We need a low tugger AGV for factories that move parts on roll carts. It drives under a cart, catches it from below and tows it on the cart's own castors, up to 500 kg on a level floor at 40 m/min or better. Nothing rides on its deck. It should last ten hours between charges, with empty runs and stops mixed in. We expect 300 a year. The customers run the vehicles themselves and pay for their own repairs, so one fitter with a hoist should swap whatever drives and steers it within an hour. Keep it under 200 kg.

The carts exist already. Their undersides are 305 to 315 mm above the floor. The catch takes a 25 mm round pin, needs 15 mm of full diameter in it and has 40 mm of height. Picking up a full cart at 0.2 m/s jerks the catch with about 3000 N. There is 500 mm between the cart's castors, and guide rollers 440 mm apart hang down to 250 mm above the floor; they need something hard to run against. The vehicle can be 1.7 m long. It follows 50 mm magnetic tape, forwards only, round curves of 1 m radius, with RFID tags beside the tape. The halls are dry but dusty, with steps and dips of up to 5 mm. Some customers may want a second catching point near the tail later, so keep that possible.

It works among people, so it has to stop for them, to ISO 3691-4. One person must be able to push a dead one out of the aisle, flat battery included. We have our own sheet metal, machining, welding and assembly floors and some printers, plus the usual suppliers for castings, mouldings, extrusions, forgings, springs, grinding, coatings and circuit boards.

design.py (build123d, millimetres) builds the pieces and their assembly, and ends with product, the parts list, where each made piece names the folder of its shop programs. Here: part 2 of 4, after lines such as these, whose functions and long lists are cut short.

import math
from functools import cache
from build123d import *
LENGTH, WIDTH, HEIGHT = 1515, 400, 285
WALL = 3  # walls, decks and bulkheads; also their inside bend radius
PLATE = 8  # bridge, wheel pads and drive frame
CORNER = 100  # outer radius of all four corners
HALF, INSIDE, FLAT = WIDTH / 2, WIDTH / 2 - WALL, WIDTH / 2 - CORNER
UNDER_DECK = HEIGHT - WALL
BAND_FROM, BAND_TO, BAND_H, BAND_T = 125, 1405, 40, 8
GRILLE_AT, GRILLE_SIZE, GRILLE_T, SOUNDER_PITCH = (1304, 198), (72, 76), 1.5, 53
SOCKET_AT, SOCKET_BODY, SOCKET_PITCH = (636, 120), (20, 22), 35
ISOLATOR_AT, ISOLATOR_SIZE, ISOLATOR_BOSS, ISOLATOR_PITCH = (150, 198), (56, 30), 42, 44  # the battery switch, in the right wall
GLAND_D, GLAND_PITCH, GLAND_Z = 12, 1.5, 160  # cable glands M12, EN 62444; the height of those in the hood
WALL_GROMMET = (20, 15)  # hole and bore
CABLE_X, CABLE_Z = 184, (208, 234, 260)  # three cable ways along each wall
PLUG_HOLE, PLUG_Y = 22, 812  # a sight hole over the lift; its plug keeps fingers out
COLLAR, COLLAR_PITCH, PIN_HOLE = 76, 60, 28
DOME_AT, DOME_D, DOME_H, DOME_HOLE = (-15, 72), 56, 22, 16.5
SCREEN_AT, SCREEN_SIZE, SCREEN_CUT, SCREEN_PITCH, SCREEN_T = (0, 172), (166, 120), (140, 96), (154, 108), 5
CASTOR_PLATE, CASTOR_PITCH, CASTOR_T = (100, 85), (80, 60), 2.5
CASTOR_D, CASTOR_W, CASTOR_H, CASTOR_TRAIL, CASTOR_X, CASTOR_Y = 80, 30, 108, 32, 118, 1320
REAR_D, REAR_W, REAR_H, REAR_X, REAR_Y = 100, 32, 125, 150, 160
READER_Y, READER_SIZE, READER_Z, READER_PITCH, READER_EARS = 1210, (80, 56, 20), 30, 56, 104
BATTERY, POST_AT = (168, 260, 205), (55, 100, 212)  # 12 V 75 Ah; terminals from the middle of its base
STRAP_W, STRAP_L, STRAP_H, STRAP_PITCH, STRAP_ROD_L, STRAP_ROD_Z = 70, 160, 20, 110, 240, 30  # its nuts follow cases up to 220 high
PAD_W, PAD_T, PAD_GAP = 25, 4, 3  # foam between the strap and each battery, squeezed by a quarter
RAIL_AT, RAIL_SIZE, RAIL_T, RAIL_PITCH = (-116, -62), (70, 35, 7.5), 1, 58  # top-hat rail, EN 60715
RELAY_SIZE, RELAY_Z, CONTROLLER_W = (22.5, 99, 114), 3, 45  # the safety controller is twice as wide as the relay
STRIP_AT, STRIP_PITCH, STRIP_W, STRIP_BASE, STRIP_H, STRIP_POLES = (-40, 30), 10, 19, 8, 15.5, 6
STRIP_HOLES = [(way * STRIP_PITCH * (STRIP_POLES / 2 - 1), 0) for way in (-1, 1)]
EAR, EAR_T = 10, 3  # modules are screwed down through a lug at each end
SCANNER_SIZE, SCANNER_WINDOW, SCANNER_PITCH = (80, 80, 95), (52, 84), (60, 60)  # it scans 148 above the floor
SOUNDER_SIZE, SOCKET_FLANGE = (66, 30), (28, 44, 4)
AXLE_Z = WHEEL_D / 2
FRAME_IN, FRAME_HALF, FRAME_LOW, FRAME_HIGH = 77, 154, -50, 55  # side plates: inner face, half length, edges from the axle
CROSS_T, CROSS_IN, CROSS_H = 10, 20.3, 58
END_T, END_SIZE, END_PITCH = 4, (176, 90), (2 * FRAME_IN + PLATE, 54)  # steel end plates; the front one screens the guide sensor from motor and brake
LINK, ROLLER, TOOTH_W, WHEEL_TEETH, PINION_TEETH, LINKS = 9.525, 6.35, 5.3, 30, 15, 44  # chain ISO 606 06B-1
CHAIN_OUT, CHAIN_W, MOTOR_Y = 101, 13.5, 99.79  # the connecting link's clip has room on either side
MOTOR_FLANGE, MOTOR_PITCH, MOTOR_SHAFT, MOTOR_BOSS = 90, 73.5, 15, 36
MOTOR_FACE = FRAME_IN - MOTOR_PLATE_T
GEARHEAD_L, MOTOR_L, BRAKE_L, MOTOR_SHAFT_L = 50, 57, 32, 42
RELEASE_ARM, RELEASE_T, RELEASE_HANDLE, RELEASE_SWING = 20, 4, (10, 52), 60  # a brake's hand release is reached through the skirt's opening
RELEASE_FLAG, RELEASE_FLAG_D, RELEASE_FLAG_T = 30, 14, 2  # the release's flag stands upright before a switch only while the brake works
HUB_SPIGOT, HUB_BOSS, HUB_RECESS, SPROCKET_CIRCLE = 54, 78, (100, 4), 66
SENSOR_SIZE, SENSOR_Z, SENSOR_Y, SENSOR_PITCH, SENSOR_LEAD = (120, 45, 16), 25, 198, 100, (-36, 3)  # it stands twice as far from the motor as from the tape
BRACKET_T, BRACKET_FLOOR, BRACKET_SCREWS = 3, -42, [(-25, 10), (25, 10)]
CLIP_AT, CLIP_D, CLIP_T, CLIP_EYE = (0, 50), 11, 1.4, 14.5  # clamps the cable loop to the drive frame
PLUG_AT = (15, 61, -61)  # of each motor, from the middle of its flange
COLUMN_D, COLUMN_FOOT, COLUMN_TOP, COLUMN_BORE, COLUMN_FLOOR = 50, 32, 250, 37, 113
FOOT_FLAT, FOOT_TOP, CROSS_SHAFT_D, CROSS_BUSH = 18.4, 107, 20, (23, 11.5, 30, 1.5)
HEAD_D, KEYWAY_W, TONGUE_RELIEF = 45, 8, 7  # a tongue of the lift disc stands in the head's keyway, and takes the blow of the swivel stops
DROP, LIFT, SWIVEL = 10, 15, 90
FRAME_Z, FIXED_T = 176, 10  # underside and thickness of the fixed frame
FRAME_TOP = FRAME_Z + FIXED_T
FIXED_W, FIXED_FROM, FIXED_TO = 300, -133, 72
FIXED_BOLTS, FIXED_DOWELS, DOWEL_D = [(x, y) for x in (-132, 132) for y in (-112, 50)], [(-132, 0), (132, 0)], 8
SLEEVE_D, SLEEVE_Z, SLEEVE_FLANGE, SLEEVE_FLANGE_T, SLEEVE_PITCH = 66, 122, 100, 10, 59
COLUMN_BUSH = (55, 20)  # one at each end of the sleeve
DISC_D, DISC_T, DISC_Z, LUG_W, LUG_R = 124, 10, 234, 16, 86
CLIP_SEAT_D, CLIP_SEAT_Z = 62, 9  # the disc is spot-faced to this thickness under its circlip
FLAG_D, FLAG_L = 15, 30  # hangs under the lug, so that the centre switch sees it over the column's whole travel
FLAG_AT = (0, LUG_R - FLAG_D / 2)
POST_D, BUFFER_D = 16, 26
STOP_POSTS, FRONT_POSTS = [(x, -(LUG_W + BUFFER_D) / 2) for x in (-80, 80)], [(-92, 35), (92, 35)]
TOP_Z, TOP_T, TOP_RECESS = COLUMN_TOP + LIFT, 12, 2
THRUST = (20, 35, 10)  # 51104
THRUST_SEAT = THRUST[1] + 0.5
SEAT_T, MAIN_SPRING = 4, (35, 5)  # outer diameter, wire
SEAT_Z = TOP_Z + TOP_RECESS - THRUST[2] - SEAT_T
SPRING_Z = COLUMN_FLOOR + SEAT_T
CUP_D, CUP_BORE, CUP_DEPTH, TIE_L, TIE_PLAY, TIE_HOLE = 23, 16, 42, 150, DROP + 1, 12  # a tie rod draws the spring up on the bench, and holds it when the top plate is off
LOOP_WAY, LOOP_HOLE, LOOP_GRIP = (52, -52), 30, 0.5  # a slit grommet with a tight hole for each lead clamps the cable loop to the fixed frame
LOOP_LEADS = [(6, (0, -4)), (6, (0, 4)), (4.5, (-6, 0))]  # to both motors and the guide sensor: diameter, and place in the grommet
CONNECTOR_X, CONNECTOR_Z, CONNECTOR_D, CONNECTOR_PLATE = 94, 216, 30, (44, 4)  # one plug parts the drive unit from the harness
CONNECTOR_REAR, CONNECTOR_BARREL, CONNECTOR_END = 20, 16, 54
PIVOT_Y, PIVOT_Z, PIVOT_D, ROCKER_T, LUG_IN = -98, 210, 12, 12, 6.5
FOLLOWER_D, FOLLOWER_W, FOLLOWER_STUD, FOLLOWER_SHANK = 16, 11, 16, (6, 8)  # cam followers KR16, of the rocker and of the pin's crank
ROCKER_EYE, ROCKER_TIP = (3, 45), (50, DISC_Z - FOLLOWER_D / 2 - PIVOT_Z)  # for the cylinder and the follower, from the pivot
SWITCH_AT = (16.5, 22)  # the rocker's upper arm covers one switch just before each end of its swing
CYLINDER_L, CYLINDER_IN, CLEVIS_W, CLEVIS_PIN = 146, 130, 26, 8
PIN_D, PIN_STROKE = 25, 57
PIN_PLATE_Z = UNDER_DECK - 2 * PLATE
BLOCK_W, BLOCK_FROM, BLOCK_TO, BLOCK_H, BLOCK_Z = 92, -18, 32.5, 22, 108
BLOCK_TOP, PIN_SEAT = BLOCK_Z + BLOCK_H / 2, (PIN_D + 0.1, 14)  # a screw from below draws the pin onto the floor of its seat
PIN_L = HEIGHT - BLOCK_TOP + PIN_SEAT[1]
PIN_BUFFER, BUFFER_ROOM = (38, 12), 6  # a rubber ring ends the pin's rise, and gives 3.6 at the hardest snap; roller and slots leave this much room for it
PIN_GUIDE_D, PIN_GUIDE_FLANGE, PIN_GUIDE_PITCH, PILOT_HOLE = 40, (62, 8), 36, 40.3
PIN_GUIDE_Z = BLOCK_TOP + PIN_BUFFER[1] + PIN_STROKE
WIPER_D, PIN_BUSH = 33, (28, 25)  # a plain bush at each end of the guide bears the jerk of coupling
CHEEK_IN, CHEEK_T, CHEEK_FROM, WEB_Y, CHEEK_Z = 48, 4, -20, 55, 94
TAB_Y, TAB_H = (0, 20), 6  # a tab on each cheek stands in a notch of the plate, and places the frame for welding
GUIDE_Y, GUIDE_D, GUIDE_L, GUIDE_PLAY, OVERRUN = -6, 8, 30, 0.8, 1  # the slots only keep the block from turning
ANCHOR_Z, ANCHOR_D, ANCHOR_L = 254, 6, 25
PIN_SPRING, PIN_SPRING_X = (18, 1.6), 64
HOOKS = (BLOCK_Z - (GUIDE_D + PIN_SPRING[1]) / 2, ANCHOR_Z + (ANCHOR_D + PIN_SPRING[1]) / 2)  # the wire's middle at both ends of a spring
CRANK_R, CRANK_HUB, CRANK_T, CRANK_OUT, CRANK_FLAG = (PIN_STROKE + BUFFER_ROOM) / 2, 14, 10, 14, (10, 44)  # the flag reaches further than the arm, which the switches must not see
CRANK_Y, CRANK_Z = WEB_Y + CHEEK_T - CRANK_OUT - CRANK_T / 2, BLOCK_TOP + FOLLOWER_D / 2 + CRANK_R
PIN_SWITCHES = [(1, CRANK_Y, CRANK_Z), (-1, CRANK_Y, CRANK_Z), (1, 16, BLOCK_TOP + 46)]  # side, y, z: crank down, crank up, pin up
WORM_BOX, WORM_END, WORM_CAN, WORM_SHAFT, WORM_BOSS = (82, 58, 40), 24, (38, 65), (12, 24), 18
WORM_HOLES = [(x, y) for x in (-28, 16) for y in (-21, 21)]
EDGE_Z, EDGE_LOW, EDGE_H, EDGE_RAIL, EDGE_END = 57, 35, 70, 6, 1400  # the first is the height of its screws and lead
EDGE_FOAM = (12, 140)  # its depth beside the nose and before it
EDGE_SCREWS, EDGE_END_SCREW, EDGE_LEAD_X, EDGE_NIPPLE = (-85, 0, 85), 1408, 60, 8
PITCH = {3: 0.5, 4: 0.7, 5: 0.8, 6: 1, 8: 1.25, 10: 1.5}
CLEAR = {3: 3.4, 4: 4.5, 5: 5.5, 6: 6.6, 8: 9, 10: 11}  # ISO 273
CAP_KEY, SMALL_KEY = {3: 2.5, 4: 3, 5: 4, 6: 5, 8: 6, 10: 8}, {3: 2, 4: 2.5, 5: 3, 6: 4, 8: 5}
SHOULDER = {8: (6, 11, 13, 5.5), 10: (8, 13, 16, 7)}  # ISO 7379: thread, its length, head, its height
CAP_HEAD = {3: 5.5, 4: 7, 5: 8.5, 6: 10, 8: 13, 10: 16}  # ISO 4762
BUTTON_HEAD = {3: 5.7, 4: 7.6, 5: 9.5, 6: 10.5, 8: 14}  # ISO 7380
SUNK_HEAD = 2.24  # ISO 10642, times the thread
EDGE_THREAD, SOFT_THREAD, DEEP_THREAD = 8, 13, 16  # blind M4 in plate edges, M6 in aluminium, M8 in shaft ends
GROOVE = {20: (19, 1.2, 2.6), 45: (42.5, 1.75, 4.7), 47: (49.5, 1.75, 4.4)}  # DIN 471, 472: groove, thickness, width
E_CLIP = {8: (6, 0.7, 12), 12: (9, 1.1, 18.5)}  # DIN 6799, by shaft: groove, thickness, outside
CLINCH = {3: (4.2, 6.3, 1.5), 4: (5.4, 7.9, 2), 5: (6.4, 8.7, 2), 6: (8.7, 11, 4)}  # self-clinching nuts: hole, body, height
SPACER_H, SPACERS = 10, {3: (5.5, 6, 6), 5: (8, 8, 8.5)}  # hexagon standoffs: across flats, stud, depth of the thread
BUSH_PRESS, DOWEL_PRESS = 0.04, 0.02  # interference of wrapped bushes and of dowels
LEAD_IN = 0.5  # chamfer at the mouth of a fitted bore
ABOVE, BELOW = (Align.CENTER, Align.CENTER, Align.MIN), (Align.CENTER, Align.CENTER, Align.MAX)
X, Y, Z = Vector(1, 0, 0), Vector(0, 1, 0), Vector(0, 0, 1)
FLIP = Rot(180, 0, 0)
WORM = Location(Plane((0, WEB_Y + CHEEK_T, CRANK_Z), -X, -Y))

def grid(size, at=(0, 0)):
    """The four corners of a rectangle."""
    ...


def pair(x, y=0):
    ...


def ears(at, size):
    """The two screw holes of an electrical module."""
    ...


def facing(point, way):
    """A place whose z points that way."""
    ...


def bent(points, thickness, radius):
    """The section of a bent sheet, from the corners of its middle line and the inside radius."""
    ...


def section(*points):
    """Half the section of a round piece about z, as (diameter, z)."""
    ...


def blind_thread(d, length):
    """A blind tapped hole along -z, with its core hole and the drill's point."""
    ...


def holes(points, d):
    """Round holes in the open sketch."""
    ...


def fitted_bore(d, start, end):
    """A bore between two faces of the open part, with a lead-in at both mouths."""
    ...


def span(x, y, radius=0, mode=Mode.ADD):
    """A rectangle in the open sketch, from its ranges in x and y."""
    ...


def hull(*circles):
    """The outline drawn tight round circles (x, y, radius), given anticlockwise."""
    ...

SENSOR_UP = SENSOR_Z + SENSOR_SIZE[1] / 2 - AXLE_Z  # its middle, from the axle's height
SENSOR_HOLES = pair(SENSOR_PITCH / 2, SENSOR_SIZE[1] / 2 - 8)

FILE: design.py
def make_sensor_bracket():
    rear, front, floor = FRAME_HALF + END_T + BRACKET_T / 2, SENSOR_Y - BRACKET_T / 2, BRACKET_FLOOR + BRACKET_T / 2
    with BuildPart() as bracket:  # stainless, to leave the tape's field alone
        with BuildSketch(Plane.YZ):
            add(bent([(BRACKET_SCREWS[0][1] + 10, rear), (floor, rear), (floor, front), (SENSOR_UP + SENSOR_SIZE[1] / 2, front)], BRACKET_T, BRACKET_T + 1))
        extrude(amount=SENSOR_SIZE[0] / 2, both=True)
        with Locations(*[(x, y, rear) for x, y in BRACKET_SCREWS]):
            Hole(CLEAR[5] / 2, BRACKET_T)
        with Locations((0, SENSOR_UP, front)):
            with Locations(*SENSOR_HOLES):
                Hole(4 / 2, BRACKET_T)
            with Locations(SENSOR_LEAD):
                Hole(10 / 2, BRACKET_T)
    return bracket.part


def cross_shaft_grooves():
    groove, thickness, _ = GROOVE[CROSS_SHAFT_D]
    near = CROSS_IN + CROSS_T + 0.4
    return [(groove, -near - thickness - 0.1, -near), (groove, near, near + thickness + 0.1)]


def cross_shaft_profile():
    d, end = CROSS_SHAFT_D - 0.03, CROSS_IN + CROSS_T + 4.5
    return [(d - 2, -end), (d, 1 - end), (d, end - 1), (d - 2, end)]


def grooved_shaft(outside, grooves):
    """A solid shaft along z, with grooves as diameter, from, to."""
    with BuildPart() as shaft:
        revolve(section((0, outside[0][1]), *outside, (0, outside[-1][1])))
        for d, low, high in grooves:
            revolve(section((d, low), (d + 20, low), (d + 20, high), (d, high)), mode=Mode.SUBTRACT)
    return shaft.part


def make_cross_shaft():
    return grooved_shaft(cross_shaft_profile(), cross_shaft_grooves())


# ================================================================ column, suspension and lift
def column_profile():
    d, head = COLUMN_D - 0.04, HEAD_D - 0.04  # f7
    return [(d - 3, COLUMN_FOOT), (d, COLUMN_FOOT + 1.5), (d, DISC_Z - 0.5), (d - 1, DISC_Z), (head, DISC_Z), (head, COLUMN_TOP - 0.8), (head - 1.6, COLUMN_TOP)]


def column_groove():
    groove, thickness, _ = GROOVE[HEAD_D]
    return groove, DISC_Z + CLIP_SEAT_Z + 0.1, DISC_Z + CLIP_SEAT_Z + thickness + 0.2


def column_undercut():
    """It lets the lift disc lie flat on its shoulder, and is as wide as the circlip's groove."""
    _, low, high = column_groove()
    return HEAD_D - 0.8, DISC_Z, DISC_Z + high - low


def make_column():
    with BuildPart() as column:
        add(grooved_shaft(column_profile(), [column_groove(), column_undercut()]))
        with Locations((0, 0, COLUMN_FLOOR)):
            Cylinder(COLUMN_BORE / 2, COLUMN_TOP, align=ABOVE, mode=Mode.SUBTRACT)
        with BuildSketch(Plane.YZ):  # two flats at the foot
            span((FOOT_FLAT, COLUMN_D), (0, FOOT_TOP))
            span((-COLUMN_D, -FOOT_FLAT), (0, FOOT_TOP))
        extrude(amount=COLUMN_D, both=True, mode=Mode.SUBTRACT)
        with BuildSketch(Plane.XZ):  # keyway through the front wall of the head
            SlotCenterPoint((0, COLUMN_TOP), (0, DISC_Z), KEYWAY_W)
        extrude(amount=-COLUMN_D, mode=Mode.SUBTRACT)
        fitted_bore(CROSS_BUSH[0], (0, -FOOT_FLAT, AXLE_Z), (0, FOOT_FLAT, AXLE_Z))
    return column.part


def sleeve_profiles():
    top, under, bush = DISC_Z - DROP, FRAME_Z - SLEEVE_FLANGE_T, COLUMN_BUSH[0]
    outside = [(SLEEVE_D - 2, SLEEVE_Z), (SLEEVE_D, SLEEVE_Z + 1), (SLEEVE_D, under), (SLEEVE_FLANGE - 3, under), (SLEEVE_FLANGE - 1, under + 1),
               (SLEEVE_FLANGE - 1, FRAME_Z), (SLEEVE_D, FRAME_Z), (SLEEVE_D, top - 1), (SLEEVE_D - 2, top)]
    return outside, [(bush + 0.8, SLEEVE_Z), (bush, SLEEVE_Z + 1), (bush, top - 1), (bush + 0.8, top)]


def make_sleeve():
    outside, inside = sleeve_profiles()
    with BuildPart() as sleeve:
        revolve(section(*outside, *inside[::-1]))
        with Locations(*[(x, y, FRAME_Z) for x, y in grid((SLEEVE_PITCH, SLEEVE_PITCH))]):
            Hole(8 / 2, SLEEVE_FLANGE_T)
    return sleeve.part


def make_fixed_frame():
    with BuildPart() as frame:
        with BuildSketch():
            span((-FIXED_W / 2, FIXED_W / 2), (FIXED_FROM, FIXED_TO), 12)
            holes([(0, 0)], SLEEVE_D + 0.4)
            holes(grid((SLEEVE_PITCH, SLEEVE_PITCH)), CLEAR[8])
            holes(FIXED_BOLTS, 10)
            holes([LOOP_WAY], LOOP_HOLE)
        extrude(amount=FIXED_T)
        for at in FIXED_DOWELS:
            fitted_bore(DOWEL_D - DOWEL_PRESS, at, (*at, FIXED_T))
        with Locations(*[Pos(*at) * FLIP for at in STOP_POSTS + FRONT_POSTS]):
            CounterSinkHole(CLEAR[8] / 2, 8 * SUNK_HEAD / 2, FIXED_T, 90)
    return frame.part


def make_connector_plate():
    width, thickness = CONNECTOR_PLATE
    with BuildPart() as plate:
        with BuildSketch(Plane.YZ):
            span((-width / 2, width / 2), (FRAME_TOP - CONNECTOR_Z, 0))
            Circle(width / 2)
            holes([(0, 0)], CONNECTOR_D + 0.4)
        extrude(amount=thickness)
    return plate.part


def make_rocker_lug():
    foot = FRAME_TOP - PIVOT_Z
    with BuildPart() as lug:  # holds the pivot pin and one of the lift's end switches
        with BuildSketch(Plane.YZ):
            add(hull((-22, foot, 1), (22, foot, 1), (*SWITCH_AT, 9.5), (0, 0, 15)))
            span((-30, 30), (foot - 2, foot), mode=Mode.SUBTRACT)
            holes([SWITCH_AT], 8)
        extrude(amount=PLATE)
        fitted_bore(PIVOT_D, (0, 0, 0), (PLATE, 0, 0))
    return lug.part


def make_rocker():
    half = 9  # of the lower arm's height
    elbow = (ROCKER_TIP[0] - 6, half - PIVOT_D)
    with BuildPart() as rocker:  # a needle roller at its tip lifts the disc: no ball unit that fits here bears the 1050 N
        with BuildSketch(Plane.YZ) as outline:
            add(hull((0, 0, PIVOT_D), (*ROCKER_EYE, 10)))
            span((0, elbow[0]), (-PIVOT_D, elbow[1] + half))
            add(hull((*elbow, half), (*ROCKER_TIP, FOLLOWER_D / 2 - 1.5)))
            fillet([outline.vertices().sort_by_distance((y, elbow[1] + half, 0))[0] for y in (PIVOT_D, elbow[0] - 6)], 8)
            holes([ROCKER_EYE], CLEVIS_PIN + 0.1)
        extrude(amount=ROCKER_T / 2, both=True)
        for d, at in ((PIVOT_D + 2, (0, 0)), (FOLLOWER_SHANK[0], ROCKER_TIP)):
            fitted_bore(d, (-ROCKER_T / 2, *at), (ROCKER_T / 2, *at))
    return rocker.part


def pivot_pin_profile():
    d, grip = PIVOT_D - 0.03, 2 * (LUG_IN + PLATE) + 0.8
    groove, thickness, _ = E_CLIP[PIVOT_D]
    return [(14.5, -3), (15.5, -2.5), (15.5, 0), (d, 0), (d, grip + 3.5), (d - 2, grip + 4.5)], (groove, grip, grip + thickness + 0.05)


def make_pivot_pin():
    outside, groove = pivot_pin_profile()
    return grooved_shaft(outside, [groove])


def disc_bore():
    tongue = KEYWAY_W - 0.1
    with BuildSketch() as bore:
        Circle(HEAD_D / 2 + 0.02)
        with Locations(*[(side * (tongue + TONGUE_RELIEF) / 2, HEAD_D / 4) for side in SIDES]):  # room for the cutter, so that the tongue's flanks are flat
            SlotCenterToCenter(HEAD_D / 2, TONGUE_RELIEF, rotation=90)
        span((-tongue / 2, tongue / 2), (COLUMN_BORE / 2 + 0.2, HEAD_D), mode=Mode.SUBTRACT)
    return bore.sketch


def make_lift_disc():
    with BuildPart() as disc:  # its lug meets the swivel stops, and carries the flag that tells when the drive is straight
        with BuildSketch() as outline:
            Circle(DISC_D / 2)
            span((-LUG_W / 2, LUG_W / 2), (0, LUG_R))
            fillet(outline.vertices().filter_by_position(Axis.Y, DISC_D / 4, DISC_D / 2), 4)
            fillet(outline.vertices().group_by(Axis.Y)[-1], 1)
            add(disc_bore(), mode=Mode.SUBTRACT)
            holes([FLAG_AT], CLEAR[6])
        extrude(amount=DISC_T)
        with Locations((0, 0, CLIP_SEAT_Z)):
            Cylinder(CLIP_SEAT_D / 2, DISC_T, align=ABOVE, mode=Mode.SUBTRACT)
    return disc.part


def flag_profile():
    return [(FLAG_D - 1, -FLAG_L), (FLAG_D, 0.5 - FLAG_L), (FLAG_D, -0.5), (FLAG_D - 1, 0)]


def make_centre_flag():
    with BuildPart() as flag:
        add(grooved_shaft(flag_profile(), []))
        add(blind_thread(6, SOFT_THREAD), mode=Mode.SUBTRACT)
    return flag.part


def post_profile():
    length = TOP_Z - FRAME_TOP
    return [(POST_D - 1, 0), (POST_D, 0.5), (POST_D, length - 0.5), (POST_D - 1, length)]


def make_post():
    with BuildPart() as post:
        add(grooved_shaft(post_profile(), []))
        with Locations(FLIP, Pos(0, 0, TOP_Z - FRAME_TOP)):
            add(blind_thread(8, DEEP_THREAD), mode=Mode.SUBTRACT)
    return post.part


def make_top_plate():
    with BuildPart() as plate:
        with BuildSketch():
            add(hull(*[(*at, 15) for at in STOP_POSTS + FRONT_POSTS[::-1]]))
        extrude(amount=TOP_T)
        with Locations(*[(*at, TOP_T) for at in STOP_POSTS + FRONT_POSTS]):
            CounterSinkHole(CLEAR[8] / 2, 8 * SUNK_HEAD / 2, TOP_T, 90)
        Cylinder(THRUST_SEAT / 2, TOP_RECESS, align=ABOVE, mode=Mode.SUBTRACT)  # seats the thrust bearing's housing washer
        Hole(TIE_HOLE / 2)
    return plate.part


def spring_seat_profile():
    flange, low, top = MAIN_SPRING[0] - 0.5, -CUP_DEPTH - SEAT_T, SEAT_T + THRUST[2] - 2
    seat = THRUST[0] - 0.01  # h6; the spring keeps the washer on its shoulder
    return [(CUP_D - 3, low), (CUP_D, low + 1.5), (CUP_D, 0), (flange, 0), (flange, SEAT_T), (seat, SEAT_T), (seat, top - 0.5), (seat - 1, top)]


def make_spring_seat():
    with BuildPart() as seat:  # a cup, so deep that the tie rod's nut starts on the free spring
        add(grooved_shaft(spring_seat_profile(), []))
        with Locations((0, 0, -CUP_DEPTH)):
            Cylinder(CUP_BORE / 2, 2 * CUP_DEPTH, align=ABOVE, mode=Mode.SUBTRACT)
        Hole(CLEAR[6] / 2)
    return seat.part


def spring_foot_profile():
    flange = COLUMN_BORE - 0.5
    return [(flange - 1, 0), (flange, 0.5), (flange, SEAT_T), (CUP_D, SEAT_T), (CUP_D, SEAT_T + 8.5), (CUP_D - 3, SEAT_T + 10)]


def make_spring_foot():
    with BuildPart() as foot:
        add(grooved_shaft(spring_foot_profile(), []))
        Hole(6 / 2)
    return foot.part


def coil(size, length):
    with BuildPart() as spring:
        with BuildSketch():
            Circle(size[0] / 2)
            holes([(0, 0)], size[0] - 2 * size[1])
        extrude(amount=length)
    return spring.part


def make_suspension_spring():
    return coil(MAIN_SPRING, SEAT_Z - SPRING_Z)


# ================================================================ tow pin unit
def tow_pin_profile():
    d = PIN_D - 0.03  # hardened and ground rod, 25 f7, for wrapped bushes to ISO 3547
    return [(d - 2, -PIN_L), (d, 1 - PIN_L), (d, -2), (d - 4, 0)]


def make_tow_pin():
    with BuildPart() as pin:
        add(grooved_shaft(tow_pin_profile(), []))
        with Locations(Pos(0, 0, -PIN_L) * FLIP):
            add(blind_thread(8, DEEP_THREAD), mode=Mode.SUBTRACT)  # in its soft core
    return pin.part


def make_pin_plate():
    half = CHEEK_IN + CHEEK_T + 6
    with BuildPart() as plate:
        with BuildSketch():
            span((-half, half), (-42, WEB_Y + CHEEK_T + 6), 5)
            holes([(0, 0)], PILOT_HOLE)
            holes(grid((COLLAR_PITCH, COLLAR_PITCH)), 6)
            holes(grid((PIN_GUIDE_PITCH, PIN_GUIDE_PITCH)), 5)
            holes([(0, CRANK_Y)], 11)  # a key reaches the crank's set screw
            for side in (-1, 1):
                span(sorted((side * (CHEEK_IN - 0.5), side * 2 * half)), (TAB_Y[0] - 0.1, TAB_Y[1] + 0.1), mode=Mode.SUBTRACT)
        extrude(amount=PLATE)
    return plate.part


def pin_guide_profiles():
    """Outside and bore, from below; its spigot pilots the unit in the beam and holds the wiper."""
    d, bush, (flange, thickness) = PIN_GUIDE_D, PIN_BUSH[0], PIN_GUIDE_FLANGE
    under, seat, top = PIN_PLATE_Z - thickness, UNDER_DECK - PLATE, UNDER_DECK - 0.5
    outside = [(d - 2, PIN_GUIDE_Z), (d, PIN_GUIDE_Z + 1), (d, under), (flange - 1, under), (flange, under + 0.5), (flange, PIN_PLATE_Z), (d, PIN_PLATE_Z), (d, top - 1), (d - 2, top)]
    inside = [(bush + 0.8, PIN_GUIDE_Z), (bush, PIN_GUIDE_Z + 1), (bush, seat - 1), (bush + 0.8, seat), (WIPER_D, seat), (WIPER_D, top - 1), (WIPER_D + 0.8, top)]
    return outside, inside


def make_pin_guide():
    outside, inside = pin_guide_profiles()
    with BuildPart() as guide:
        revolve(section(*outside, *inside[::-1]))
        with Locations(*[(x, y, PIN_PLATE_Z) for x, y in grid((PIN_GUIDE_PITCH, PIN_GUIDE_PITCH))]):
            Hole(CLEAR[5] / 2, PIN_GUIDE_FLANGE[1])
    return guide.part


def make_pin_frame():
    x, y = CHEEK_IN + CHEEK_T / 2, WEB_Y + CHEEK_T / 2
    low, high = BLOCK_Z - OVERRUN + GUIDE_PLAY, BLOCK_Z + PIN_STROKE + BUFFER_ROOM + OVERRUN - GUIDE_PLAY
    with BuildPart() as frame:
        with BuildSketch(Plane.XY.offset(CHEEK_Z)):
            add(bent([(-x, CHEEK_FROM), (-x, y), (x, y), (x, CHEEK_FROM)], CHEEK_T, CHEEK_T))
        extrude(amount=PIN_PLATE_Z - CHEEK_Z, dir=Z)
        with BuildSketch(Plane.XY.offset(PIN_PLATE_Z)):
            for side in (-1, 1):
                span((side * x - CHEEK_T / 2, side * x + CHEEK_T / 2), TAB_Y)
        extrude(amount=TAB_H)
        with BuildSketch(Plane.YZ):  # guide slots and spring anchors, in both cheeks
            with Locations((GUIDE_Y, (low + high) / 2)):
                SlotCenterToCenter(high - low, GUIDE_D + 2 * GUIDE_PLAY, 90)
            with Locations((GUIDE_Y, ANCHOR_Z)):
                Circle(4 / 2)
        extrude(amount=2 * x, both=True, mode=Mode.SUBTRACT)
        with Locations(*[facing((side * x, *at), X) for side, *at in PIN_SWITCHES]):
            Hole(8 / 2, CHEEK_T)
        with Locations(WORM):
            Hole(WORM_BOSS / 2 + 0.5, CHEEK_T)
            with Locations(*WORM_HOLES):
                Hole(CLEAR[5] / 2, CHEEK_T)
    return frame.part


BLOCK_SCREWS = [facing((side * BLOCK_W / 2, GUIDE_Y, 0), side * X) for side in (-1, 1)]


def make_pin_block():
    with BuildPart() as block:
        with BuildSketch():
            span((-BLOCK_W / 2, BLOCK_W / 2), (BLOCK_FROM, BLOCK_TO), 4)
        extrude(amount=BLOCK_H / 2, both=True)
        with Locations((0, 0, BLOCK_H / 2)):
            CounterSinkHole(PIN_SEAT[0] / 2, PIN_SEAT[0] / 2 + LEAD_IN, PIN_SEAT[1], 90)
        Hole(CLEAR[8] / 2)
        with Locations(*BLOCK_SCREWS):
            add(blind_thread(6, SOFT_THREAD), mode=Mode.SUBTRACT)
    return block.part


def make_crank():
    width, reach = CRANK_FLAG
    with BuildPart() as crank:
        with BuildSketch() as outline:
            add(hull((0, 0, CRANK_HUB), (-CRANK_R, 0, 9)))
            span((-width / 2, width / 2), (-reach, 0), 1)
            fillet([outline.vertices().sort_by_distance((x, -CRANK_HUB, 0))[0] for x in (-width / 2 - 1, width / 2 + 1)], 4)
        extrude(amount=CRANK_T)
        for d, x in ((WORM_SHAFT[0] + 0.02, 0), (FOLLOWER_SHANK[0], -CRANK_R)):
            fitted_bore(d, (x, 0, 0), (x, 0, CRANK_T))
        with Locations(facing((CRANK_HUB, 0, CRANK_T / 2), X)):
            Hole(5 / 2, CRANK_HUB)
    return crank.part


def make_pin_spring():
    with BuildPart() as spring:  # the eyes of its hooks take the shoulder screw and the anchor
        add(coil(PIN_SPRING, HOOKS[1] - HOOKS[0]))
        with Locations(facing((0, 0, BLOCK_Z - HOOKS[0]), Y)):
            Hole(GUIDE_D / 2)
        with Locations(facing((0, 0, ANCHOR_Z - HOOKS[0]), Y)):
            Hole(ANCHOR_D / 2)
    return spring.part


# ================================================================ bumper
def edge_line(offset):
    """The safety edge's plan, so far outside the nose."""
    x, y = HALF + offset, LENGTH + offset
    return [(-x, EDGE_END), (-x, y), (x, y), (x, EDGE_END)]


EDGE_FIXINGS = [facing((x, LENGTH, EDGE_Z), -Y) for x in EDGE_SCREWS] + [facing((side * HALF, EDGE_END_SCREW, EDGE_Z), -side * X) for side in (-1, 1)]


def make_edge_rail():
    with BuildPart() as rail:  # with its slot nuts
        with BuildSketch(Plane.XY.offset(EDGE_LOW)):
            add(bent(edge_line(EDGE_RAIL / 2), EDGE_RAIL, CORNER))
        extrude(amount=EDGE_H, dir=Z)
        with Locations(*EDGE_FIXINGS):
            Hole(4 / 2, EDGE_RAIL)
        with Locations(facing((EDGE_LEAD_X, LENGTH, EDGE_Z), -Y)):
            Cylinder(EDGE_NIPPLE / 2, 3 * WALL, align=ABOVE)  # the lead's nipple
    return rail.part


def make_safety_edge():
    beside, before = EDGE_FOAM
    x, y = HALF + EDGE_RAIL, LENGTH + EDGE_RAIL
    with BuildPart() as foam:  # it switches wherever it is touched, from ahead or aside
        with BuildSketch(Plane.XY.offset(EDGE_LOW)):
            span((-x - beside, x + beside), (0, y + before), CORNER)
            span((-x, x), (0, y), CORNER + EDGE_RAIL, Mode.SUBTRACT)
            span((-x - beside, x + beside), (0, EDGE_END), mode=Mode.SUBTRACT)
        extrude(amount=EDGE_H)
    return foam.part


# ================================================================ standard parts
def turned(*outline):
    """A round part about z, from its closed section as (diameter, z)."""
    with BuildPart() as part:
        revolve(section(*outline))
    return part.part


def tube(outside, bore, low, high):
    return turned((bore, low), (outside, low), (outside, high), (bore, high))


def hexagon(across, z=0):
    with BuildSketch(Plane.XY.offset(z)) as flats:
        RegularPolygon(across / 2, 6, major_radius=False)
    return flats.sketch


@cache
def make_screw(standard, d, length):
    """Its origin is the face that bears on the work; the shank points to -z."""
    shank = [(0, -length), (0.8 * d, -length), (d, 0.1 * d - length)]
    with BuildPart() as screw:
        if standard == "ISO4762":
            top, key = d, CAP_KEY[d]
            revolve(section(*shank, (d, 0), (CAP_HEAD[d], 0), (CAP_HEAD[d], 0.9 * d), (CAP_HEAD[d] - 0.2 * d, top), (0, top)))
        elif standard == "ISO10642":
            top, key = 0, SMALL_KEY[d]
            revolve(section(*shank, (d, (1 - SUNK_HEAD) * d / 2), (SUNK_HEAD * d, 0), (0, 0)))
        elif standard == "ISO4026":
            top, key = 0, d / 2
            revolve(section(*shank, (d, 0), (0, 0)))
        else:  # button and pan heads
            top, key, head = 0.55 * d, SMALL_KEY[round(d)], BUTTON_HEAD[round(d)]
            revolve(section(*shank, (d, 0), (head, 0), (head, top), (0, top)))
            fillet(screw.edges().group_by(Axis.Z)[-1].filter_by(GeomType.CIRCLE), 0.85 * top)
        extrude(hexagon(key, top), amount=-0.33 * d, mode=Mode.SUBTRACT)
    return screw.part


def make_flange_bolt():
    with BuildPart() as bolt:  # M8 x 16, DIN 6921
        revolve(section((0, -16), (6.3, -16), (8, -14.8), (8, 0), (18, 0), (18, 1.2), (12.8, 2.3), (0, 2.3)))
        extrude(hexagon(13, 1.2), amount=8.1 - 1.2)
    return bolt.part


def make_shoulder_screw(d, length):
    thread, reach, head, height = SHOULDER[d]
    neck, top = thread - 1.4 * PITCH[thread], length + height
    with BuildPart() as screw:  # the shoulder seats on z = 0
        revolve(section((0, -reach), (thread - 1.2, -reach), (thread, 0.6 - reach), (thread, -2.6), (neck, -2.6), (neck, 0), (d - 0.02, 0), (d - 0.02, length),
                        (head, length), (head, top - 0.5), (head - 1, top), (0, top)))
        extrude(hexagon(d / 2, top), amount=-0.6 * height, mode=Mode.SUBTRACT)
    return screw.part


def make_spring_anchor():
    with BuildPart() as anchor:
        revolve(section((0, -CHEEK_T - 1), (4, -CHEEK_T - 1), (4, 0), (9, 0), (9, 1), (ANCHOR_D, 1), (ANCHOR_D, ANCHOR_L), (9, ANCHOR_L), (9, ANCHOR_L + 4), (0, ANCHOR_L + 4)))
        extrude(hexagon(3, ANCHOR_L + 4), amount=-3, mode=Mode.SUBTRACT)
    return anchor.part


def make_lock_nut():
    with BuildPart() as nut:  # M6, ISO 7040
        extrude(hexagon(10), amount=5.2)
        Cylinder(9.4 / 2, 7, align=ABOVE)
        Hole(6 / 2)
    return nut.part


def make_nut(d, across, height):
    with BuildPart() as nut:
        extrude(hexagon(across), amount=height)
        Hole(d / 2)
    return nut.part


def make_rod(length):
    return turned((0, -length), (4.8, -length), (6, 0.6 - length), (6, -0.6), (4.8, 0), (0, 0))  # M6


def make_spacer(d):
    (across, stud, depth), neck = SPACERS[d], (d - 1.3 * PITCH[d], -1.5 * PITCH[d])
    with BuildPart() as spacer:
        Cylinder(0.59 * across, SPACER_H, align=ABOVE)
        chamfer(spacer.edges().filter_by(GeomType.CIRCLE), 0.08 * across)
        extrude(Rot(0, 0, 30) * hexagon(across), amount=SPACER_H, mode=Mode.INTERSECT)
        revolve(section((0, -stud), (d - 1.2 * PITCH[d], -stud), (d, 0.6 * PITCH[d] - stud), (d, neck[1]), neck, (neck[0], 0), (0, 0)))
        with Locations((0, 0, SPACER_H)):
            Hole(d / 2, depth)
    return spacer.part


def make_eye_bolt():
    with BuildPart() as bolt:  # M8, DIN 580
        revolve(section((0, -13), (6.5, -13), (8, -12.25), (8, 0), (20, 0), (20, 2.7), (19.6, 2.7), (4.5, 6), (0, 6)))
        with Locations(Pos(0, 0, 18) * Rot(90, 0, 0)):
            Torus(14, 4)
    return bolt.part


@cache
def make_clinch_nut(d):
    shank, body, height = CLINCH[d]
    return turned((d, -0.9), (shank, -0.9), (shank, 0), (body, 0), (body, height), (d, height))


def make_dowel():
    return turned((0, 0), (DOWEL_D - 1.6, 0), (DOWEL_D, 0.8), (DOWEL_D, 2 * PLATE - 0.8), (DOWEL_D - 1.6, 2 * PLATE), (0, 2 * PLATE))


def make_circlip(d):
    groove, thickness, width = GROOVE[d]
    way = 1 if groove < d else -1  # on a shaft, in a bore
    with BuildPart() as clip:
        with BuildSketch():
            Circle(max(groove, groove + 2 * way * width) / 2)
            Circle(min(groove, groove + 2 * way * width) / 2, mode=Mode.SUBTRACT)
            span((-d / 12, d / 12), (-d, 0), mode=Mode.SUBTRACT)
            with PolarLocations((groove + way * width) / 2, 2, -105, 60):
                Circle(width / 4, mode=Mode.SUBTRACT)
        extrude(amount=thickness)
    return clip.part


def make_e_clip(shaft):
    groove, thickness, outside = E_CLIP[shaft]
    with BuildPart() as clip:
        with BuildSketch():
            Circle(outside / 2)
            holes([(0, 0)], groove)
            span((0, outside), (-0.43 * groove, 0.43 * groove), mode=Mode.SUBTRACT)
        extrude(amount=thickness)
    return clip.part


def make_clevis_pin():
    groove, thickness, _ = E_CLIP[CLEVIS_PIN]
    d, grip = CLEVIS_PIN - 0.04, CLEVIS_W + 0.3
    return grooved_shaft([(12, -2.5), (12, 0), (d, 0), (d, grip + 3), (d - 1.5, grip + 3.7)], [(groove, grip, grip + thickness + 0.05)])


def make_flanged_bush():
    seat, length, flange, thickness = CROSS_BUSH
    bore, outside = CROSS_SHAFT_D + 0.03, seat + BUSH_PRESS
    return turned((bore, thickness - length), (outside - 0.8, thickness - length), (outside, thickness - length + 1), (outside, 0), (flange, 0), (flange, thickness), (bore, thickness))


def make_bush(seat, bore, length):
    outside = seat + BUSH_PRESS
    return turned((bore, 0), (outside - 0.6, 0), (outside, 0.8), (outside, length - 0.8), (outside - 0.6, length), (bore, length))


THRUST_BALL = 4.6


def make_thrust_washer():
    return tube(THRUST[1], THRUST[0], 0, (THRUST[2] - THRUST_BALL) / 2)


def make_thrust_race():
    middle, level = (THRUST[0] + THRUST[1]) / 2, THRUST[2] / 2
    with BuildPart() as race:  # housing washer, balls and cage
        add(tube(THRUST[1], THRUST[0] + 1, level + 2, THRUST[2]))
        add(tube(middle + 6, middle - 6, level - 1, level + 1))
        with Locations((0, 0, level)):
            with PolarLocations(middle / 2, 13):
                Sphere(THRUST_BALL / 2)
    return race.part


def make_grommet(size, panel):
    (hole, bore), lip = size, 2.2
    flange = hole + 3.5
    return turned((bore, -lip), (flange, -lip), (flange, 0), (hole, 0), (hole, panel), (flange, panel), (flange, panel + lip), (bore, panel + lip))


def make_frame_grommet():
    with BuildPart() as grommet:
        add(make_grommet((LOOP_HOLE, 0), FIXED_T))
        for d, at in LOOP_LEADS:
            with Locations(at):
                Hole((d - LOOP_GRIP) / 2)
    return grommet.part


def make_gland():
    with BuildPart() as gland:  # its seal closes on cables of 3 to 6.5
        revolve(section((0, -8), (GLAND_D, -8), (GLAND_D, 5.5), (16.7, 5.5), (16.7, 16), (GLAND_D, 22), (0, 22)))
        extrude(hexagon(15), amount=3.5)
        Hole(6.5 / 2)
    return gland.part


def make_hole_plug():
    shank, bore = PLUG_HOLE - 0.1, PLUG_HOLE - 2.6
    with BuildPart() as plug:  # six barbed fingers
        revolve(section((0, 1.5), (26.5, 1.2), (26.5, 0), (shank, 0), (shank, -WALL), (shank + 0.9, -WALL - 0.1), (shank - 1, -9), (bore, -9), (bore, 0), (0, 0)))
        with Locations((0, 0, -0.8)):
            with PolarLocations(PLUG_HOLE / 2, 6):
                Box(8, 2, 9, align=BELOW, mode=Mode.SUBTRACT)
    return plug.part


def make_cable_clip():
    r = CLIP_D / 2 + CLIP_T
    with BuildPart() as clip:  # the cables run along x
        with BuildSketch(Plane.YZ):
            with Locations((0, r)):
                Circle(r)
            span((0, CLIP_EYE + 6), (0, 2 * CLIP_T))
            holes([(0, r)], CLIP_D)
        extrude(amount=6, both=True)
        with Locations((0, CLIP_EYE)):
            Hole(5.3 / 2)
    return clip.part

def make_wire_saddle():
    reach, bore = INSIDE - CABLE_X, WALL_GROMMET[1]
    with BuildPart() as saddle:  # the cables run along x, and are pressed in through its gate
        Box(20, 20, 2, align=ABOVE)
        with BuildSketch(Plane.YZ):
            span((-2, 2), (0, reach))
            with Locations((0, reach)):
                Circle(bore / 2 + 1.5)
            holes([(0, reach)], bore)
            span((-0.5, 0.5), (reach, reach + bore), mode=Mode.SUBTRACT)
        extrude(amount=3, both=True)
    return saddle.part


# ================================================================ bought drive parts
def pitch_radius(teeth):
    return LINK / 2 / math.sin(math.pi / teeth)


CHAIN_LEAN = math.degrees(math.asin((pitch_radius(WHEEL_TEETH) - pitch_radius(PINION_TEETH)) / MOTOR_Y))
CHAIN_RUN = MOTOR_Y * math.cos(math.radians(CHAIN_LEAN)) / LINK  # links in one straight run
WHEEL_PHASE, PINION_PHASE = 90 - CHAIN_LEAN, 90 - CHAIN_LEAN + CHAIN_RUN % 1 * 360 / PINION_TEETH


def toothed_disc(teeth):
    """ISO 606 tooth form, with a gap toward +x."""
    r, seat = pitch_radius(teeth), 0.505 * ROLLER
    with BuildPart() as disc:
        with BuildSketch():
            Circle(r + 0.21 * LINK)
            with PolarLocations(r, teeth):
                Circle(seat, mode=Mode.SUBTRACT)
                Polygon((-seat / 2, -0.866 * seat), (seat, -1.73 * seat), (seat, 1.73 * seat), (-seat / 2, 0.866 * seat), align=None, mode=Mode.SUBTRACT)
        extrude(amount=TOOTH_W / 2, both=True)
    return disc.part


def make_wheel_sprocket():
    with BuildPart() as sprocket:
        add(toothed_disc(WHEEL_TEETH))
        Hole(HUB_SPIGOT / 2)
        with PolarLocations(SPROCKET_CIRCLE / 2, 4):
            Hole(CLEAR[6] / 2)
    return sprocket.part


PINION_HUB, PINION_L, KEY = 34, 25, (5, 20, 4.5)  # key DIN 6885 A: width, length, its floor from the axis
PINION_SCREWS = [Rot(0, 0, turn) * Pos(0, 0, PINION_L / 2) * Rot(0, 90, 0) for turn in (0, 90)]


def make_motor_sprocket():
    with BuildPart() as sprocket:
        add(toothed_disc(PINION_TEETH))
        Cylinder(PINION_HUB / 2, PINION_L - TOOTH_W / 2, align=ABOVE)
        with BuildSketch():
            Circle(MOTOR_SHAFT / 2)
            span((0, KEY[2] + KEY[0] + 0.3), (-KEY[0] / 2, KEY[0] / 2))
        extrude(amount=PINION_L, both=True, mode=Mode.SUBTRACT)
        with Locations(*PINION_SCREWS):
            Cylinder(5 / 2, PINION_HUB, align=ABOVE, mode=Mode.SUBTRACT)
    return sprocket.part


def make_key():
    with BuildPart() as key:
        with BuildSketch(Plane.YZ.offset(KEY[2])):
            with Locations((0, CHAIN_OUT - MOTOR_FACE + (TOOTH_W - PINION_L) / 2)):
                SlotOverall(KEY[1], KEY[0], 90)
        extrude(amount=KEY[0])
    return key.part


def make_chain():
    big, small, lean = pitch_radius(WHEEL_TEETH), pitch_radius(PINION_TEETH), CHAIN_LEAN
    wrap, motor = PINION_TEETH * (0.5 - lean / 180), Vector(MOTOR_Y, 0)

    def polar(r, angle):
        return Vector(r, 0).rotate(Axis.Z, angle)

    def pin(s):  # clockwise from the top of the wheel's sprocket
        if s < CHAIN_RUN:
            return polar(big, 90 - lean) + polar(s * LINK, -lean)
        if s < CHAIN_RUN + wrap:
            return motor + polar(small, 90 - lean - (s - CHAIN_RUN) * 360 / PINION_TEETH)
        if s < 2 * CHAIN_RUN + wrap:
            return motor + polar(small, lean - 90) - polar((s - CHAIN_RUN - wrap) * LINK, lean)
        return polar(big, lean - 90 - (s - 2 * CHAIN_RUN - wrap) * 360 / WHEEL_TEETH)

    pins = [pin(s) for s in range(LINKS)]
    links = [Location((p + q) / 2, math.degrees(math.atan2(q.Y - p.Y, q.X - p.X))) for p, q in zip(pins, pins[1:] + pins[:1])]
    with BuildPart() as chain:
        with BuildSketch():
            with Locations(*pins):
                Circle(ROLLER / 2)
        extrude(amount=5.72 / 2, both=True)
        for first, inner, thickness in ((0, 5.72 / 2, 1.4), (1, 8.52 / 2, 1.1)):  # inner plates, outer plates
            with BuildSketch(Plane.XY.offset(inner), Plane.XY.offset(-inner - thickness)):
                with Locations(*links[first::2]):
                    SlotCenterToCenter(LINK, 8.26 - first)
            extrude(amount=thickness)
        with BuildSketch():
            with Locations(*pins):
                Circle(3.28 / 2)
        extrude(amount=CHAIN_W / 2, both=True)
    return chain.part


def make_gearhead():
    with BuildPart() as gearhead:
        with BuildSketch():
            RectangleRounded(MOTOR_FLANGE, MOTOR_FLANGE, 8)
        extrude(amount=-GEARHEAD_L)
        Cylinder(MOTOR_BOSS / 2, 4, align=ABOVE)
        with Locations((0, 0, 4)):
            Hole(MOTOR_SHAFT / 2 + 0.05, GEARHEAD_L - 5)
        with Locations(*grid((MOTOR_PITCH, MOTOR_PITCH))):
            Hole(8 / 2, 16)
    return gearhead.part


def make_drive_motor():
    with BuildPart() as motor:
        with BuildSketch(Plane.XY.offset(-GEARHEAD_L)) as outline:
            Rectangle(MOTOR_FLANGE, MOTOR_FLANGE)
            chamfer(outline.vertices(), 15)
        extrude(amount=-MOTOR_L)
        with Locations((PLUG_AT[0], MOTOR_FLANGE / 2, PLUG_AT[2])):  # socket for phases, Hall sensors and brake
            Box(20, PLUG_AT[1] + 7 - MOTOR_FLANGE / 2, 18, align=(Align.CENTER, Align.MIN, Align.CENTER))
    return motor.part


BRAKE_END = -GEARHEAD_L - MOTOR_L - BRAKE_L


def make_brake():
    stop = RELEASE_SWING / 2 + math.degrees(math.asin((RELEASE_HANDLE[0] / 2 + 2) / 15))
    with BuildPart() as brake:
        revolve(section((0, BRAKE_END + 10), (12.1, BRAKE_END + 10), (12.1, BRAKE_END), (74, BRAKE_END), (80, BRAKE_END + 3), (80, BRAKE_END + BRAKE_L), (0, BRAKE_END + BRAKE_L)))
        with Locations((0, 0, BRAKE_END)):
            with PolarLocations(15, 2, -stop, 4 * stop):
                Cylinder(2, RELEASE_T, align=BELOW)  # the stops of its release lever
    return brake.part


def make_release_lever():
    d, length = RELEASE_HANDLE
    with BuildPart() as lever:  # its cam lifts the armature, and stays in a detent at each end
        with BuildSketch():
            Circle(9)
            SlotCenterPoint((RELEASE_ARM / 2, 0), (RELEASE_ARM, 0), d)
        extrude(amount=-RELEASE_T)
        with BuildSketch(Plane.XY.rotated((0, 0, 90 + RELEASE_SWING / 2))):  # the flag
            span((0, RELEASE_FLAG), (-d / 2, d / 2))
            with Locations((RELEASE_FLAG, 0)):
                Circle(RELEASE_FLAG_D / 2)
        extrude(amount=-RELEASE_FLAG_T)
        Cylinder(12 / 2, 10, align=ABOVE)
        with Locations((RELEASE_ARM, 0, -RELEASE_T)):
            Cylinder(d / 2, length, align=BELOW)
        fillet(lever.edges().group_by(Axis.Z)[0], 3)
    return lever.part


def make_drive_socket():
    d, end = CONNECTOR_D, CONNECTOR_BARREL
    return turned((0, -CONNECTOR_REAR), (d - 2, -CONNECTOR_REAR), (d - 2, -3), (d + 6, -3), (d + 6, 0), (d, 0), (d, end), (d - 6, end), (d - 6, 5), (0, 5))


def make_drive_plug():
    d, end, ring = CONNECTOR_D, CONNECTOR_BARREL, CONNECTOR_BARREL - 6
    return turned((0, 6), (d - 6.2, 6), (d - 6.2, end), (d, end), (d, ring), (d + 6, ring), (d + 6, end + 12), (d, end + 12), (d, CONNECTOR_END - 10), (d - 8, CONNECTOR_END), (0, CONNECTOR_END))


def make_motor_shaft():
    with BuildPart() as shaft:
        revolve(section((0, -40), (MOTOR_SHAFT, -40), (MOTOR_SHAFT, MOTOR_SHAFT_L - 0.6), (MOTOR_SHAFT - 1.2, MOTOR_SHAFT_L), (0, MOTOR_SHAFT_L)))
        add(make_key(), mode=Mode.SUBTRACT)
    return shaft.part


def clevis(at, root, slot):
    """A fork with its pin along x at this z; root: how far and which way its shank reaches."""
    with BuildPart() as fork:
        with BuildSketch(Plane.YZ):
            with Locations((0, at)):
                Circle(9)
            span((-9, 9), sorted((at, at + root)))
            holes([(0, at)], CLEVIS_PIN + 0.1)
        extrude(amount=CLEVIS_W / 2, both=True)
        with Locations((0, 0, at)):
            Box(slot, 20, 2 * abs(root) - 10, mode=Mode.SUBTRACT)
    return fork.part


CYLINDER_MOTOR, CYLINDER_TUBE, ROD_D = (42, 104), CYLINDER_IN - 21, 20


def make_cylinder_case():
    with BuildPart() as case:
        add(clevis(0, 17, PLATE + 1))
        with BuildSketch(Plane.XY.offset(17)):
            add(hull((0, 0, 20), (CYLINDER_MOTOR[0], 0, 20)))
        extrude(amount=27)
        with Locations((CYLINDER_MOTOR[0], 0, 44)):
            Cylinder(18, CYLINDER_MOTOR[1] - 44, align=ABOVE)
        with Locations((0, 0, 44)):
            Cylinder(16, CYLINDER_TUBE - 44, align=ABOVE)
            Cylinder(ROD_D / 2 + 0.05, CYLINDER_L, align=ABOVE, mode=Mode.SUBTRACT)
    return case.part


def make_cylinder_rod():
    with BuildPart() as rod:
        add(clevis(CYLINDER_L, -20, ROCKER_T + 1))
        with Locations((0, 0, CYLINDER_L - 20)):
            Cylinder(ROD_D / 2, CYLINDER_IN - 20 - 44, align=BELOW)
    return rod.part


PROXIMITY_L = 40


def make_proximity_switch():
    return turned((0, 0), (7, 0), (8, 0.5), (8, PROXIMITY_L - 6), (6.5, PROXIMITY_L - 6), (6.5, PROXIMITY_L), (0, PROXIMITY_L))  # it looks toward -z


def make_guide_sensor():
    with BuildPart() as sensor:
        with BuildSketch():
            RectangleRounded(*SENSOR_SIZE[:2], 3)
            holes(SENSOR_HOLES, CLEAR[4])
        extrude(amount=SENSOR_SIZE[2])
        with Locations(SENSOR_LEAD):
            Cylinder(8 / 2, 2 * BRACKET_T, align=BELOW)  # the lead's gland
    return sensor.part


# ================================================================ bought parts of the pin unit
def make_wiper_ring():
    lip = PIN_D - 0.4  # it presses on the pin; the ring is shut in between guide and deck
    return turned((PIN_D + 2, 0), (WIPER_D, 0), (WIPER_D, 5), (PIN_D + 3, 5), (PIN_D + 1.6, PLATE - 1), (lip, PLATE - 1), (lip, PLATE - 2))


def make_pin_buffer():
    return tube(PIN_BUFFER[0], PIN_D - 0.5, 0, PIN_BUFFER[1])  # stretched over the pin


def make_worm_gearbox():
    with BuildPart() as gearbox:
        with BuildSketch():
            span((WORM_END - WORM_BOX[0], WORM_END), (-WORM_BOX[1] / 2, WORM_BOX[1] / 2), 3)
        extrude(amount=-WORM_BOX[2])
        Cylinder(WORM_BOSS / 2, 3, align=ABOVE)
        Hole(WORM_SHAFT[0] / 2 + 0.05)
        with Locations(*WORM_HOLES):
            Hole(5 / 2, 10)
    return gearbox.part


WORM_MOTOR = Pos(WORM_END - WORM_BOX[0], 0, -WORM_BOX[2] / 2) * Rot(0, -90, 0)


def make_worm_motor():
    d, length = WORM_CAN
    return turned((0, 0), (d, 0), (d, length - 1.5), (d - 3, length), (12, length), (12, length + 2.4), (0, length + 2.4))


def make_worm_shaft():
    d, out = WORM_SHAFT
    with BuildPart() as shaft:
        revolve(section((0, -WORM_BOX[2]), (d, -WORM_BOX[2]), (d, out - 0.4), (d - 0.8, out), (0, out)))
        with Locations((d - 1, 0, out)):
            Box(d, d, 16, align=BELOW, mode=Mode.SUBTRACT)
    return shaft.part


def make_follower_stud():
    top, (d, plain) = FOLLOWER_W + 1, FOLLOWER_SHANK
    with BuildPart() as stud:
        revolve(section((0, -FOLLOWER_STUD), (d, -FOLLOWER_STUD), (d, -plain), (d - 0.01, -plain), (d - 0.01, 0), (11, 0), (11, 0.6), (8, 0.6),
                        (8, top - 1), (11, top - 1), (11, top), (0, top)))
        extrude(hexagon(3, top), amount=-3, mode=Mode.SUBTRACT)
    return stud.part


def make_follower_roller():
    return turned((8.06, 0.7), (FOLLOWER_D, 0.7), (FOLLOWER_D, FOLLOWER_W + 0.7), (11.4, FOLLOWER_W + 0.7), (11.4, FOLLOWER_W - 0.1), (8.06, FOLLOWER_W - 0.1))


# ================================================================ idle wheels
def castor_plate():
    with BuildPart() as plate:
        with BuildSketch():
            RectangleRounded(*CASTOR_PLATE[::-1], 8)
            holes(grid(CASTOR_PITCH[::-1]), CLEAR[8])
        extrude(amount=-CASTOR_T)
    return plate.part


def fork(top, reach, axle, width):
    """Two legs and the axle bolt between them; the axle is given as y, z."""
    inner = width / 2 + 4
    with BuildPart() as legs:
        with BuildSketch(Plane.YZ.offset(inner), Plane.YZ.offset(-inner - CASTOR_T)):
            add(hull((*axle, 12), (reach, top - 1, 1), (-reach, top - 1, 1)))
        extrude(amount=CASTOR_T)
        with Locations(facing((0, *axle), X)):
            Cylinder(5, 2 * (inner + CASTOR_T + 1))
    return legs.part


def make_castor_plate():
    with BuildPart() as plate:
        add(castor_plate())
        Cylinder(10, 15, align=BELOW)
        with Locations((0, 0, -15)):
            Cylinder(16, 3, align=BELOW)  # the lower race
    return plate.part


CASTOR_AXLE, REAR_AXLE = (-CASTOR_TRAIL, CASTOR_D / 2 - CASTOR_H), (0, REAR_D / 2 - REAR_H)


def make_castor_fork():
    with BuildPart() as swivel:
        add(tube(64, 20.1, -14.95, -CASTOR_T - 0.05))
        add(fork(-13, 22, CASTOR_AXLE, CASTOR_W))
    return swivel.part


def make_rear_bracket():
    with BuildPart() as bracket:
        add(castor_plate())
        add(fork(-1, 40, REAR_AXLE, REAR_W))
    return bracket.part


def make_idle_wheel(d, width):
    half = [(10.1, width / 2 + 3.8), (24, width / 2 + 3.8), (28, 5), (d - 28, 5), (d - 24, width / 2), (d - 8, width / 2), (d, width / 2 - 5)]
    return turned(*half, *[(across, -z) for across, z in half[::-1]])


# ================================================================ bought electrics
def make_battery():
    with BuildPart() as battery:
        Box(*BATTERY, align=ABOVE)
        fillet(battery.edges(), 4)
        with Locations(*[(POST_AT[0], way * POST_AT[1], BATTERY[2]) for way in (-1, 1)]):
            Cylinder(9, 12, align=ABOVE)  # terminals with their M6 bolts and boots
    return battery.part


def make_strap_pad():
    with BuildPart() as pad:
        Box(PAD_W, STRAP_L, PAD_T, align=BELOW)
    return pad.part


def make_module(size, fins=0):
    """A housed module with a row of terminals along its lower edge."""
    width, length, height = size
    with BuildPart() as module:
        with BuildSketch():
            RectangleRounded(min(width, 30), length + 2 * EAR, 3)
            holes(ears((0, 0), size), CLEAR[4])
        extrude(amount=EAR_T)
        Box(*size, align=ABOVE)
        with Locations((0, 6 - length / 2, height)):
            Box(width, 12, 12, mode=Mode.SUBTRACT)
        if fins:
            with Locations((0, 9, height)):
                with GridLocations(width / fins, 0, fins - 1, 1):
                    Box(4, length - 18, 16, mode=Mode.SUBTRACT)
    return module.part


KNOB_D, KNOB_T, KNOB_SUNK = 38, 3, 8


def make_isolator():
    side, depth = ISOLATOR_SIZE
    with BuildPart() as isolator:  # its two terminals face up
        with BuildSketch():
            RectangleRounded(side, side, 6)
        extrude(amount=-depth)
        Cylinder(ISOLATOR_BOSS / 2, WALL, align=ABOVE)
        with Locations((0, 0, -KNOB_SUNK)):
            Cylinder(KNOB_D / 2 + 0.1, KNOB_T + 0.1, align=ABOVE, mode=Mode.SUBTRACT)
            Cylinder(KNOB_D / 2 - 1, depth, align=ABOVE, mode=Mode.SUBTRACT)
        with Locations(*grid((ISOLATOR_PITCH, ISOLATOR_PITCH))):
            Hole(5 / 2, 10)
    return isolator.part


def make_isolator_knob():
    with BuildPart() as knob:  # sunk, so that its wing stands no further out than the band
        Cylinder(KNOB_D / 2, KNOB_T, align=ABOVE)
        with BuildSketch():
            SlotOverall(KNOB_D - 4, 8)
        extrude(amount=KNOB_SUNK + WALL + BAND_T)
        fillet(knob.edges().group_by(Axis.Z)[-1], 2)
    return knob.part


def make_din_rail():
    length, width, height = RAIL_SIZE
    low, high, web = RAIL_T / 2, height - RAIL_T / 2, 13
    with BuildPart() as rail:
        with BuildSketch(Plane.YZ):
            add(bent([(-width / 2, high), (-web, high), (-web, low), (web, low), (web, high), (width / 2, high)], RAIL_T, RAIL_T / 2))
        extrude(amount=length / 2, both=True)
        with Locations(*pair(RAIL_PITCH / 2)):
            Hole(CLEAR[4] / 2)
    return rail.part


def make_safety_relay(width=RELAY_SIZE[0]):
    _, length, height = RELAY_SIZE
    half, lip = RAIL_SIZE[1] / 2, RAIL_SIZE[2] - RAIL_T
    with BuildPart() as relay:  # two barbed arms of its foot snap under the rail's lips; plug-in terminals at both ends
        with BuildSketch(Plane.YZ):
            for inset, top in ((0, height - 30), (12, height - 15), (24, height)):
                span((inset - length / 2, length / 2 - inset), (RELAY_Z, RELAY_Z + top))
            span((-half, half), (0, RAIL_SIZE[2]), mode=Mode.SUBTRACT)
            for side in (-1, 1):
                for slit in (half - 1, half + 2.5):
                    span((side * slit - 1, side * slit + 1), (0, 24), mode=Mode.SUBTRACT)
                Polygon(*[(side * y, z) for y, z in ((half, RELAY_Z), (half, lip), (half - 0.6, lip), (half - 0.6, lip - 0.5))][::side], align=None)
        extrude(amount=width / 2, both=True)
    return relay.part


def make_terminal_strip():
    with BuildPart() as strip:
        Box(STRIP_POLES * STRIP_PITCH - 1, STRIP_W, STRIP_BASE, align=ABOVE)
        with GridLocations(STRIP_PITCH, STRIP_W / 2, STRIP_POLES, 2):
            Cylinder(3, STRIP_H, align=ABOVE)
        with Locations(*STRIP_HOLES):
            Hole(3.2 / 2)
    return strip.part


def make_scanner():
    with BuildPart() as scanner:
        with BuildSketch():
            RectangleRounded(*SCANNER_SIZE[:2], 8)
        extrude(amount=SCANNER_WINDOW[0])
        with Locations(*grid(SCANNER_PITCH)):
            Hole(5 / 2, 8)
    return scanner.part


def make_scanner_window():
    (width, _, height), (low, high) = SCANNER_SIZE, SCANNER_WINDOW
    return turned((0, low), (width - 22, low), (width - 8, high), (width - 8, height - 3), (width - 14, height), (0, height))


def make_tag_reader():
    with BuildPart() as reader:
        with BuildSketch():
            RectangleRounded(*READER_SIZE[:2], 6)
        extrude(amount=READER_SIZE[2])
        with Locations(*[Pos(*at) * FLIP for at in pair(READER_PITCH / 2)]):
            CounterBoreHole(CLEAR[4] / 2, 4.5, 4, READER_SIZE[2])
    return reader.part


SCREEN_GLASS, SCREEN_DEPTH, BARREL_D, BARREL_L = (118, 88), 32, 22, 38


def make_screen_case():
    with BuildPart() as case:
        with BuildSketch():
            RectangleRounded(*SCREEN_SIZE, 5)
            holes(grid(SCREEN_PITCH), CLEAR[4])
        extrude(amount=SCREEN_T)
        with BuildSketch():
            RectangleRounded(*SCREEN_CUT, 3)
        extrude(amount=-SCREEN_DEPTH)
        with Locations((0, 0, SCREEN_T)):
            Box(*SCREEN_GLASS, 2, align=BELOW, mode=Mode.SUBTRACT)
    return case.part


def make_screen_glass():
    with BuildPart() as glass:
        with Locations((0, 0, SCREEN_T - 2)):
            Box(*SCREEN_GLASS, 1.5, align=ABOVE)
    return glass.part


def make_bezel(rise):
    """The fixed part of a 22 mm control or lamp: a threaded barrel with its contacts, and a rim."""
    return turned((0, -BARREL_L), (BARREL_D - 3, -BARREL_L), (BARREL_D - 3, -16), (BARREL_D, -16), (BARREL_D, 0), (29, 0), (29, rise - 1.5), (26, rise), (21, rise), (21, 1), (0, 1))


def make_cap(d, low, high, rounding):
    """A button, lens or mushroom on a stem that stands in its bezel."""
    with BuildPart() as cap:
        with Locations((0, 0, low)):
            Cylinder(d / 2, high - low, align=ABOVE)
        fillet(cap.edges().group_by(Axis.Z)[-1], rounding)
        with Locations((0, 0, 1)):
            Cylinder(20.8 / 2, low, align=ABOVE)
    return cap.part


def make_key_barrel():
    with BuildPart() as barrel:
        add(make_cap(20.8, 2, 11, 1))
        with Locations((0, 0, 11)):
            Box(2.5, 14, 11, align=ABOVE)  # the key
    return barrel.part


def make_antenna():
    with BuildPart() as dome:
        Cylinder(DOME_D / 2, DOME_H, align=ABOVE)
        fillet(dome.edges().group_by(Axis.Z)[-1], DOME_H - 6)
        Cylinder(16 / 2, 14, align=BELOW)
    return dome.part


def make_sounder():
    side, depth = SOUNDER_SIZE
    with BuildPart() as sounder:
        with BuildSketch():
            RectangleRounded(side, side, 6)
        extrude(amount=-depth)
        revolve(section((0, 0), (SOUNDER_PITCH - 3, 0), (16, -8), (0, -6)), mode=Mode.SUBTRACT)
        with Locations(*grid((SOUNDER_PITCH, SOUNDER_PITCH))):
            Hole(4 / 2, 8)
    return sounder.part


def make_charging_socket():
    with BuildPart() as socket:
        with BuildSketch():
            RectangleRounded(*SOCKET_FLANGE[:2], 3)
            holes([(0, way * SOCKET_PITCH / 2) for way in (-1, 1)], CLEAR[3])
        extrude(amount=SOCKET_FLANGE[2])
        with BuildSketch():
            RectangleRounded(*SOCKET_BODY, 2)
        extrude(amount=-30)
        with BuildSketch(Plane.XY.offset(SOCKET_FLANGE[2])):  # a keyed groove round an insulating block; the contacts lie 5 deep in its bores
            RectangleRounded(SOCKET_BODY[0] - 2, SOCKET_BODY[1] - 1, 2)
            RectangleRounded(SOCKET_BODY[0] - 5, SOCKET_BODY[1] - 4, 1, mode=Mode.SUBTRACT)
            span((-10, -5), (-1, 1), mode=Mode.SUBTRACT)
            with Locations((-1.5, -4.5), (-1.5, 4.5)):
                Circle(4.2 / 2)  # the two poles
            with Locations((4.5, -2), (4.5, 2)):
                Circle(1.8 / 2)  # the pilot contacts, which the charger's plug bridges
        extrude(amount=-14, mode=Mode.SUBTRACT)
    return socket.part
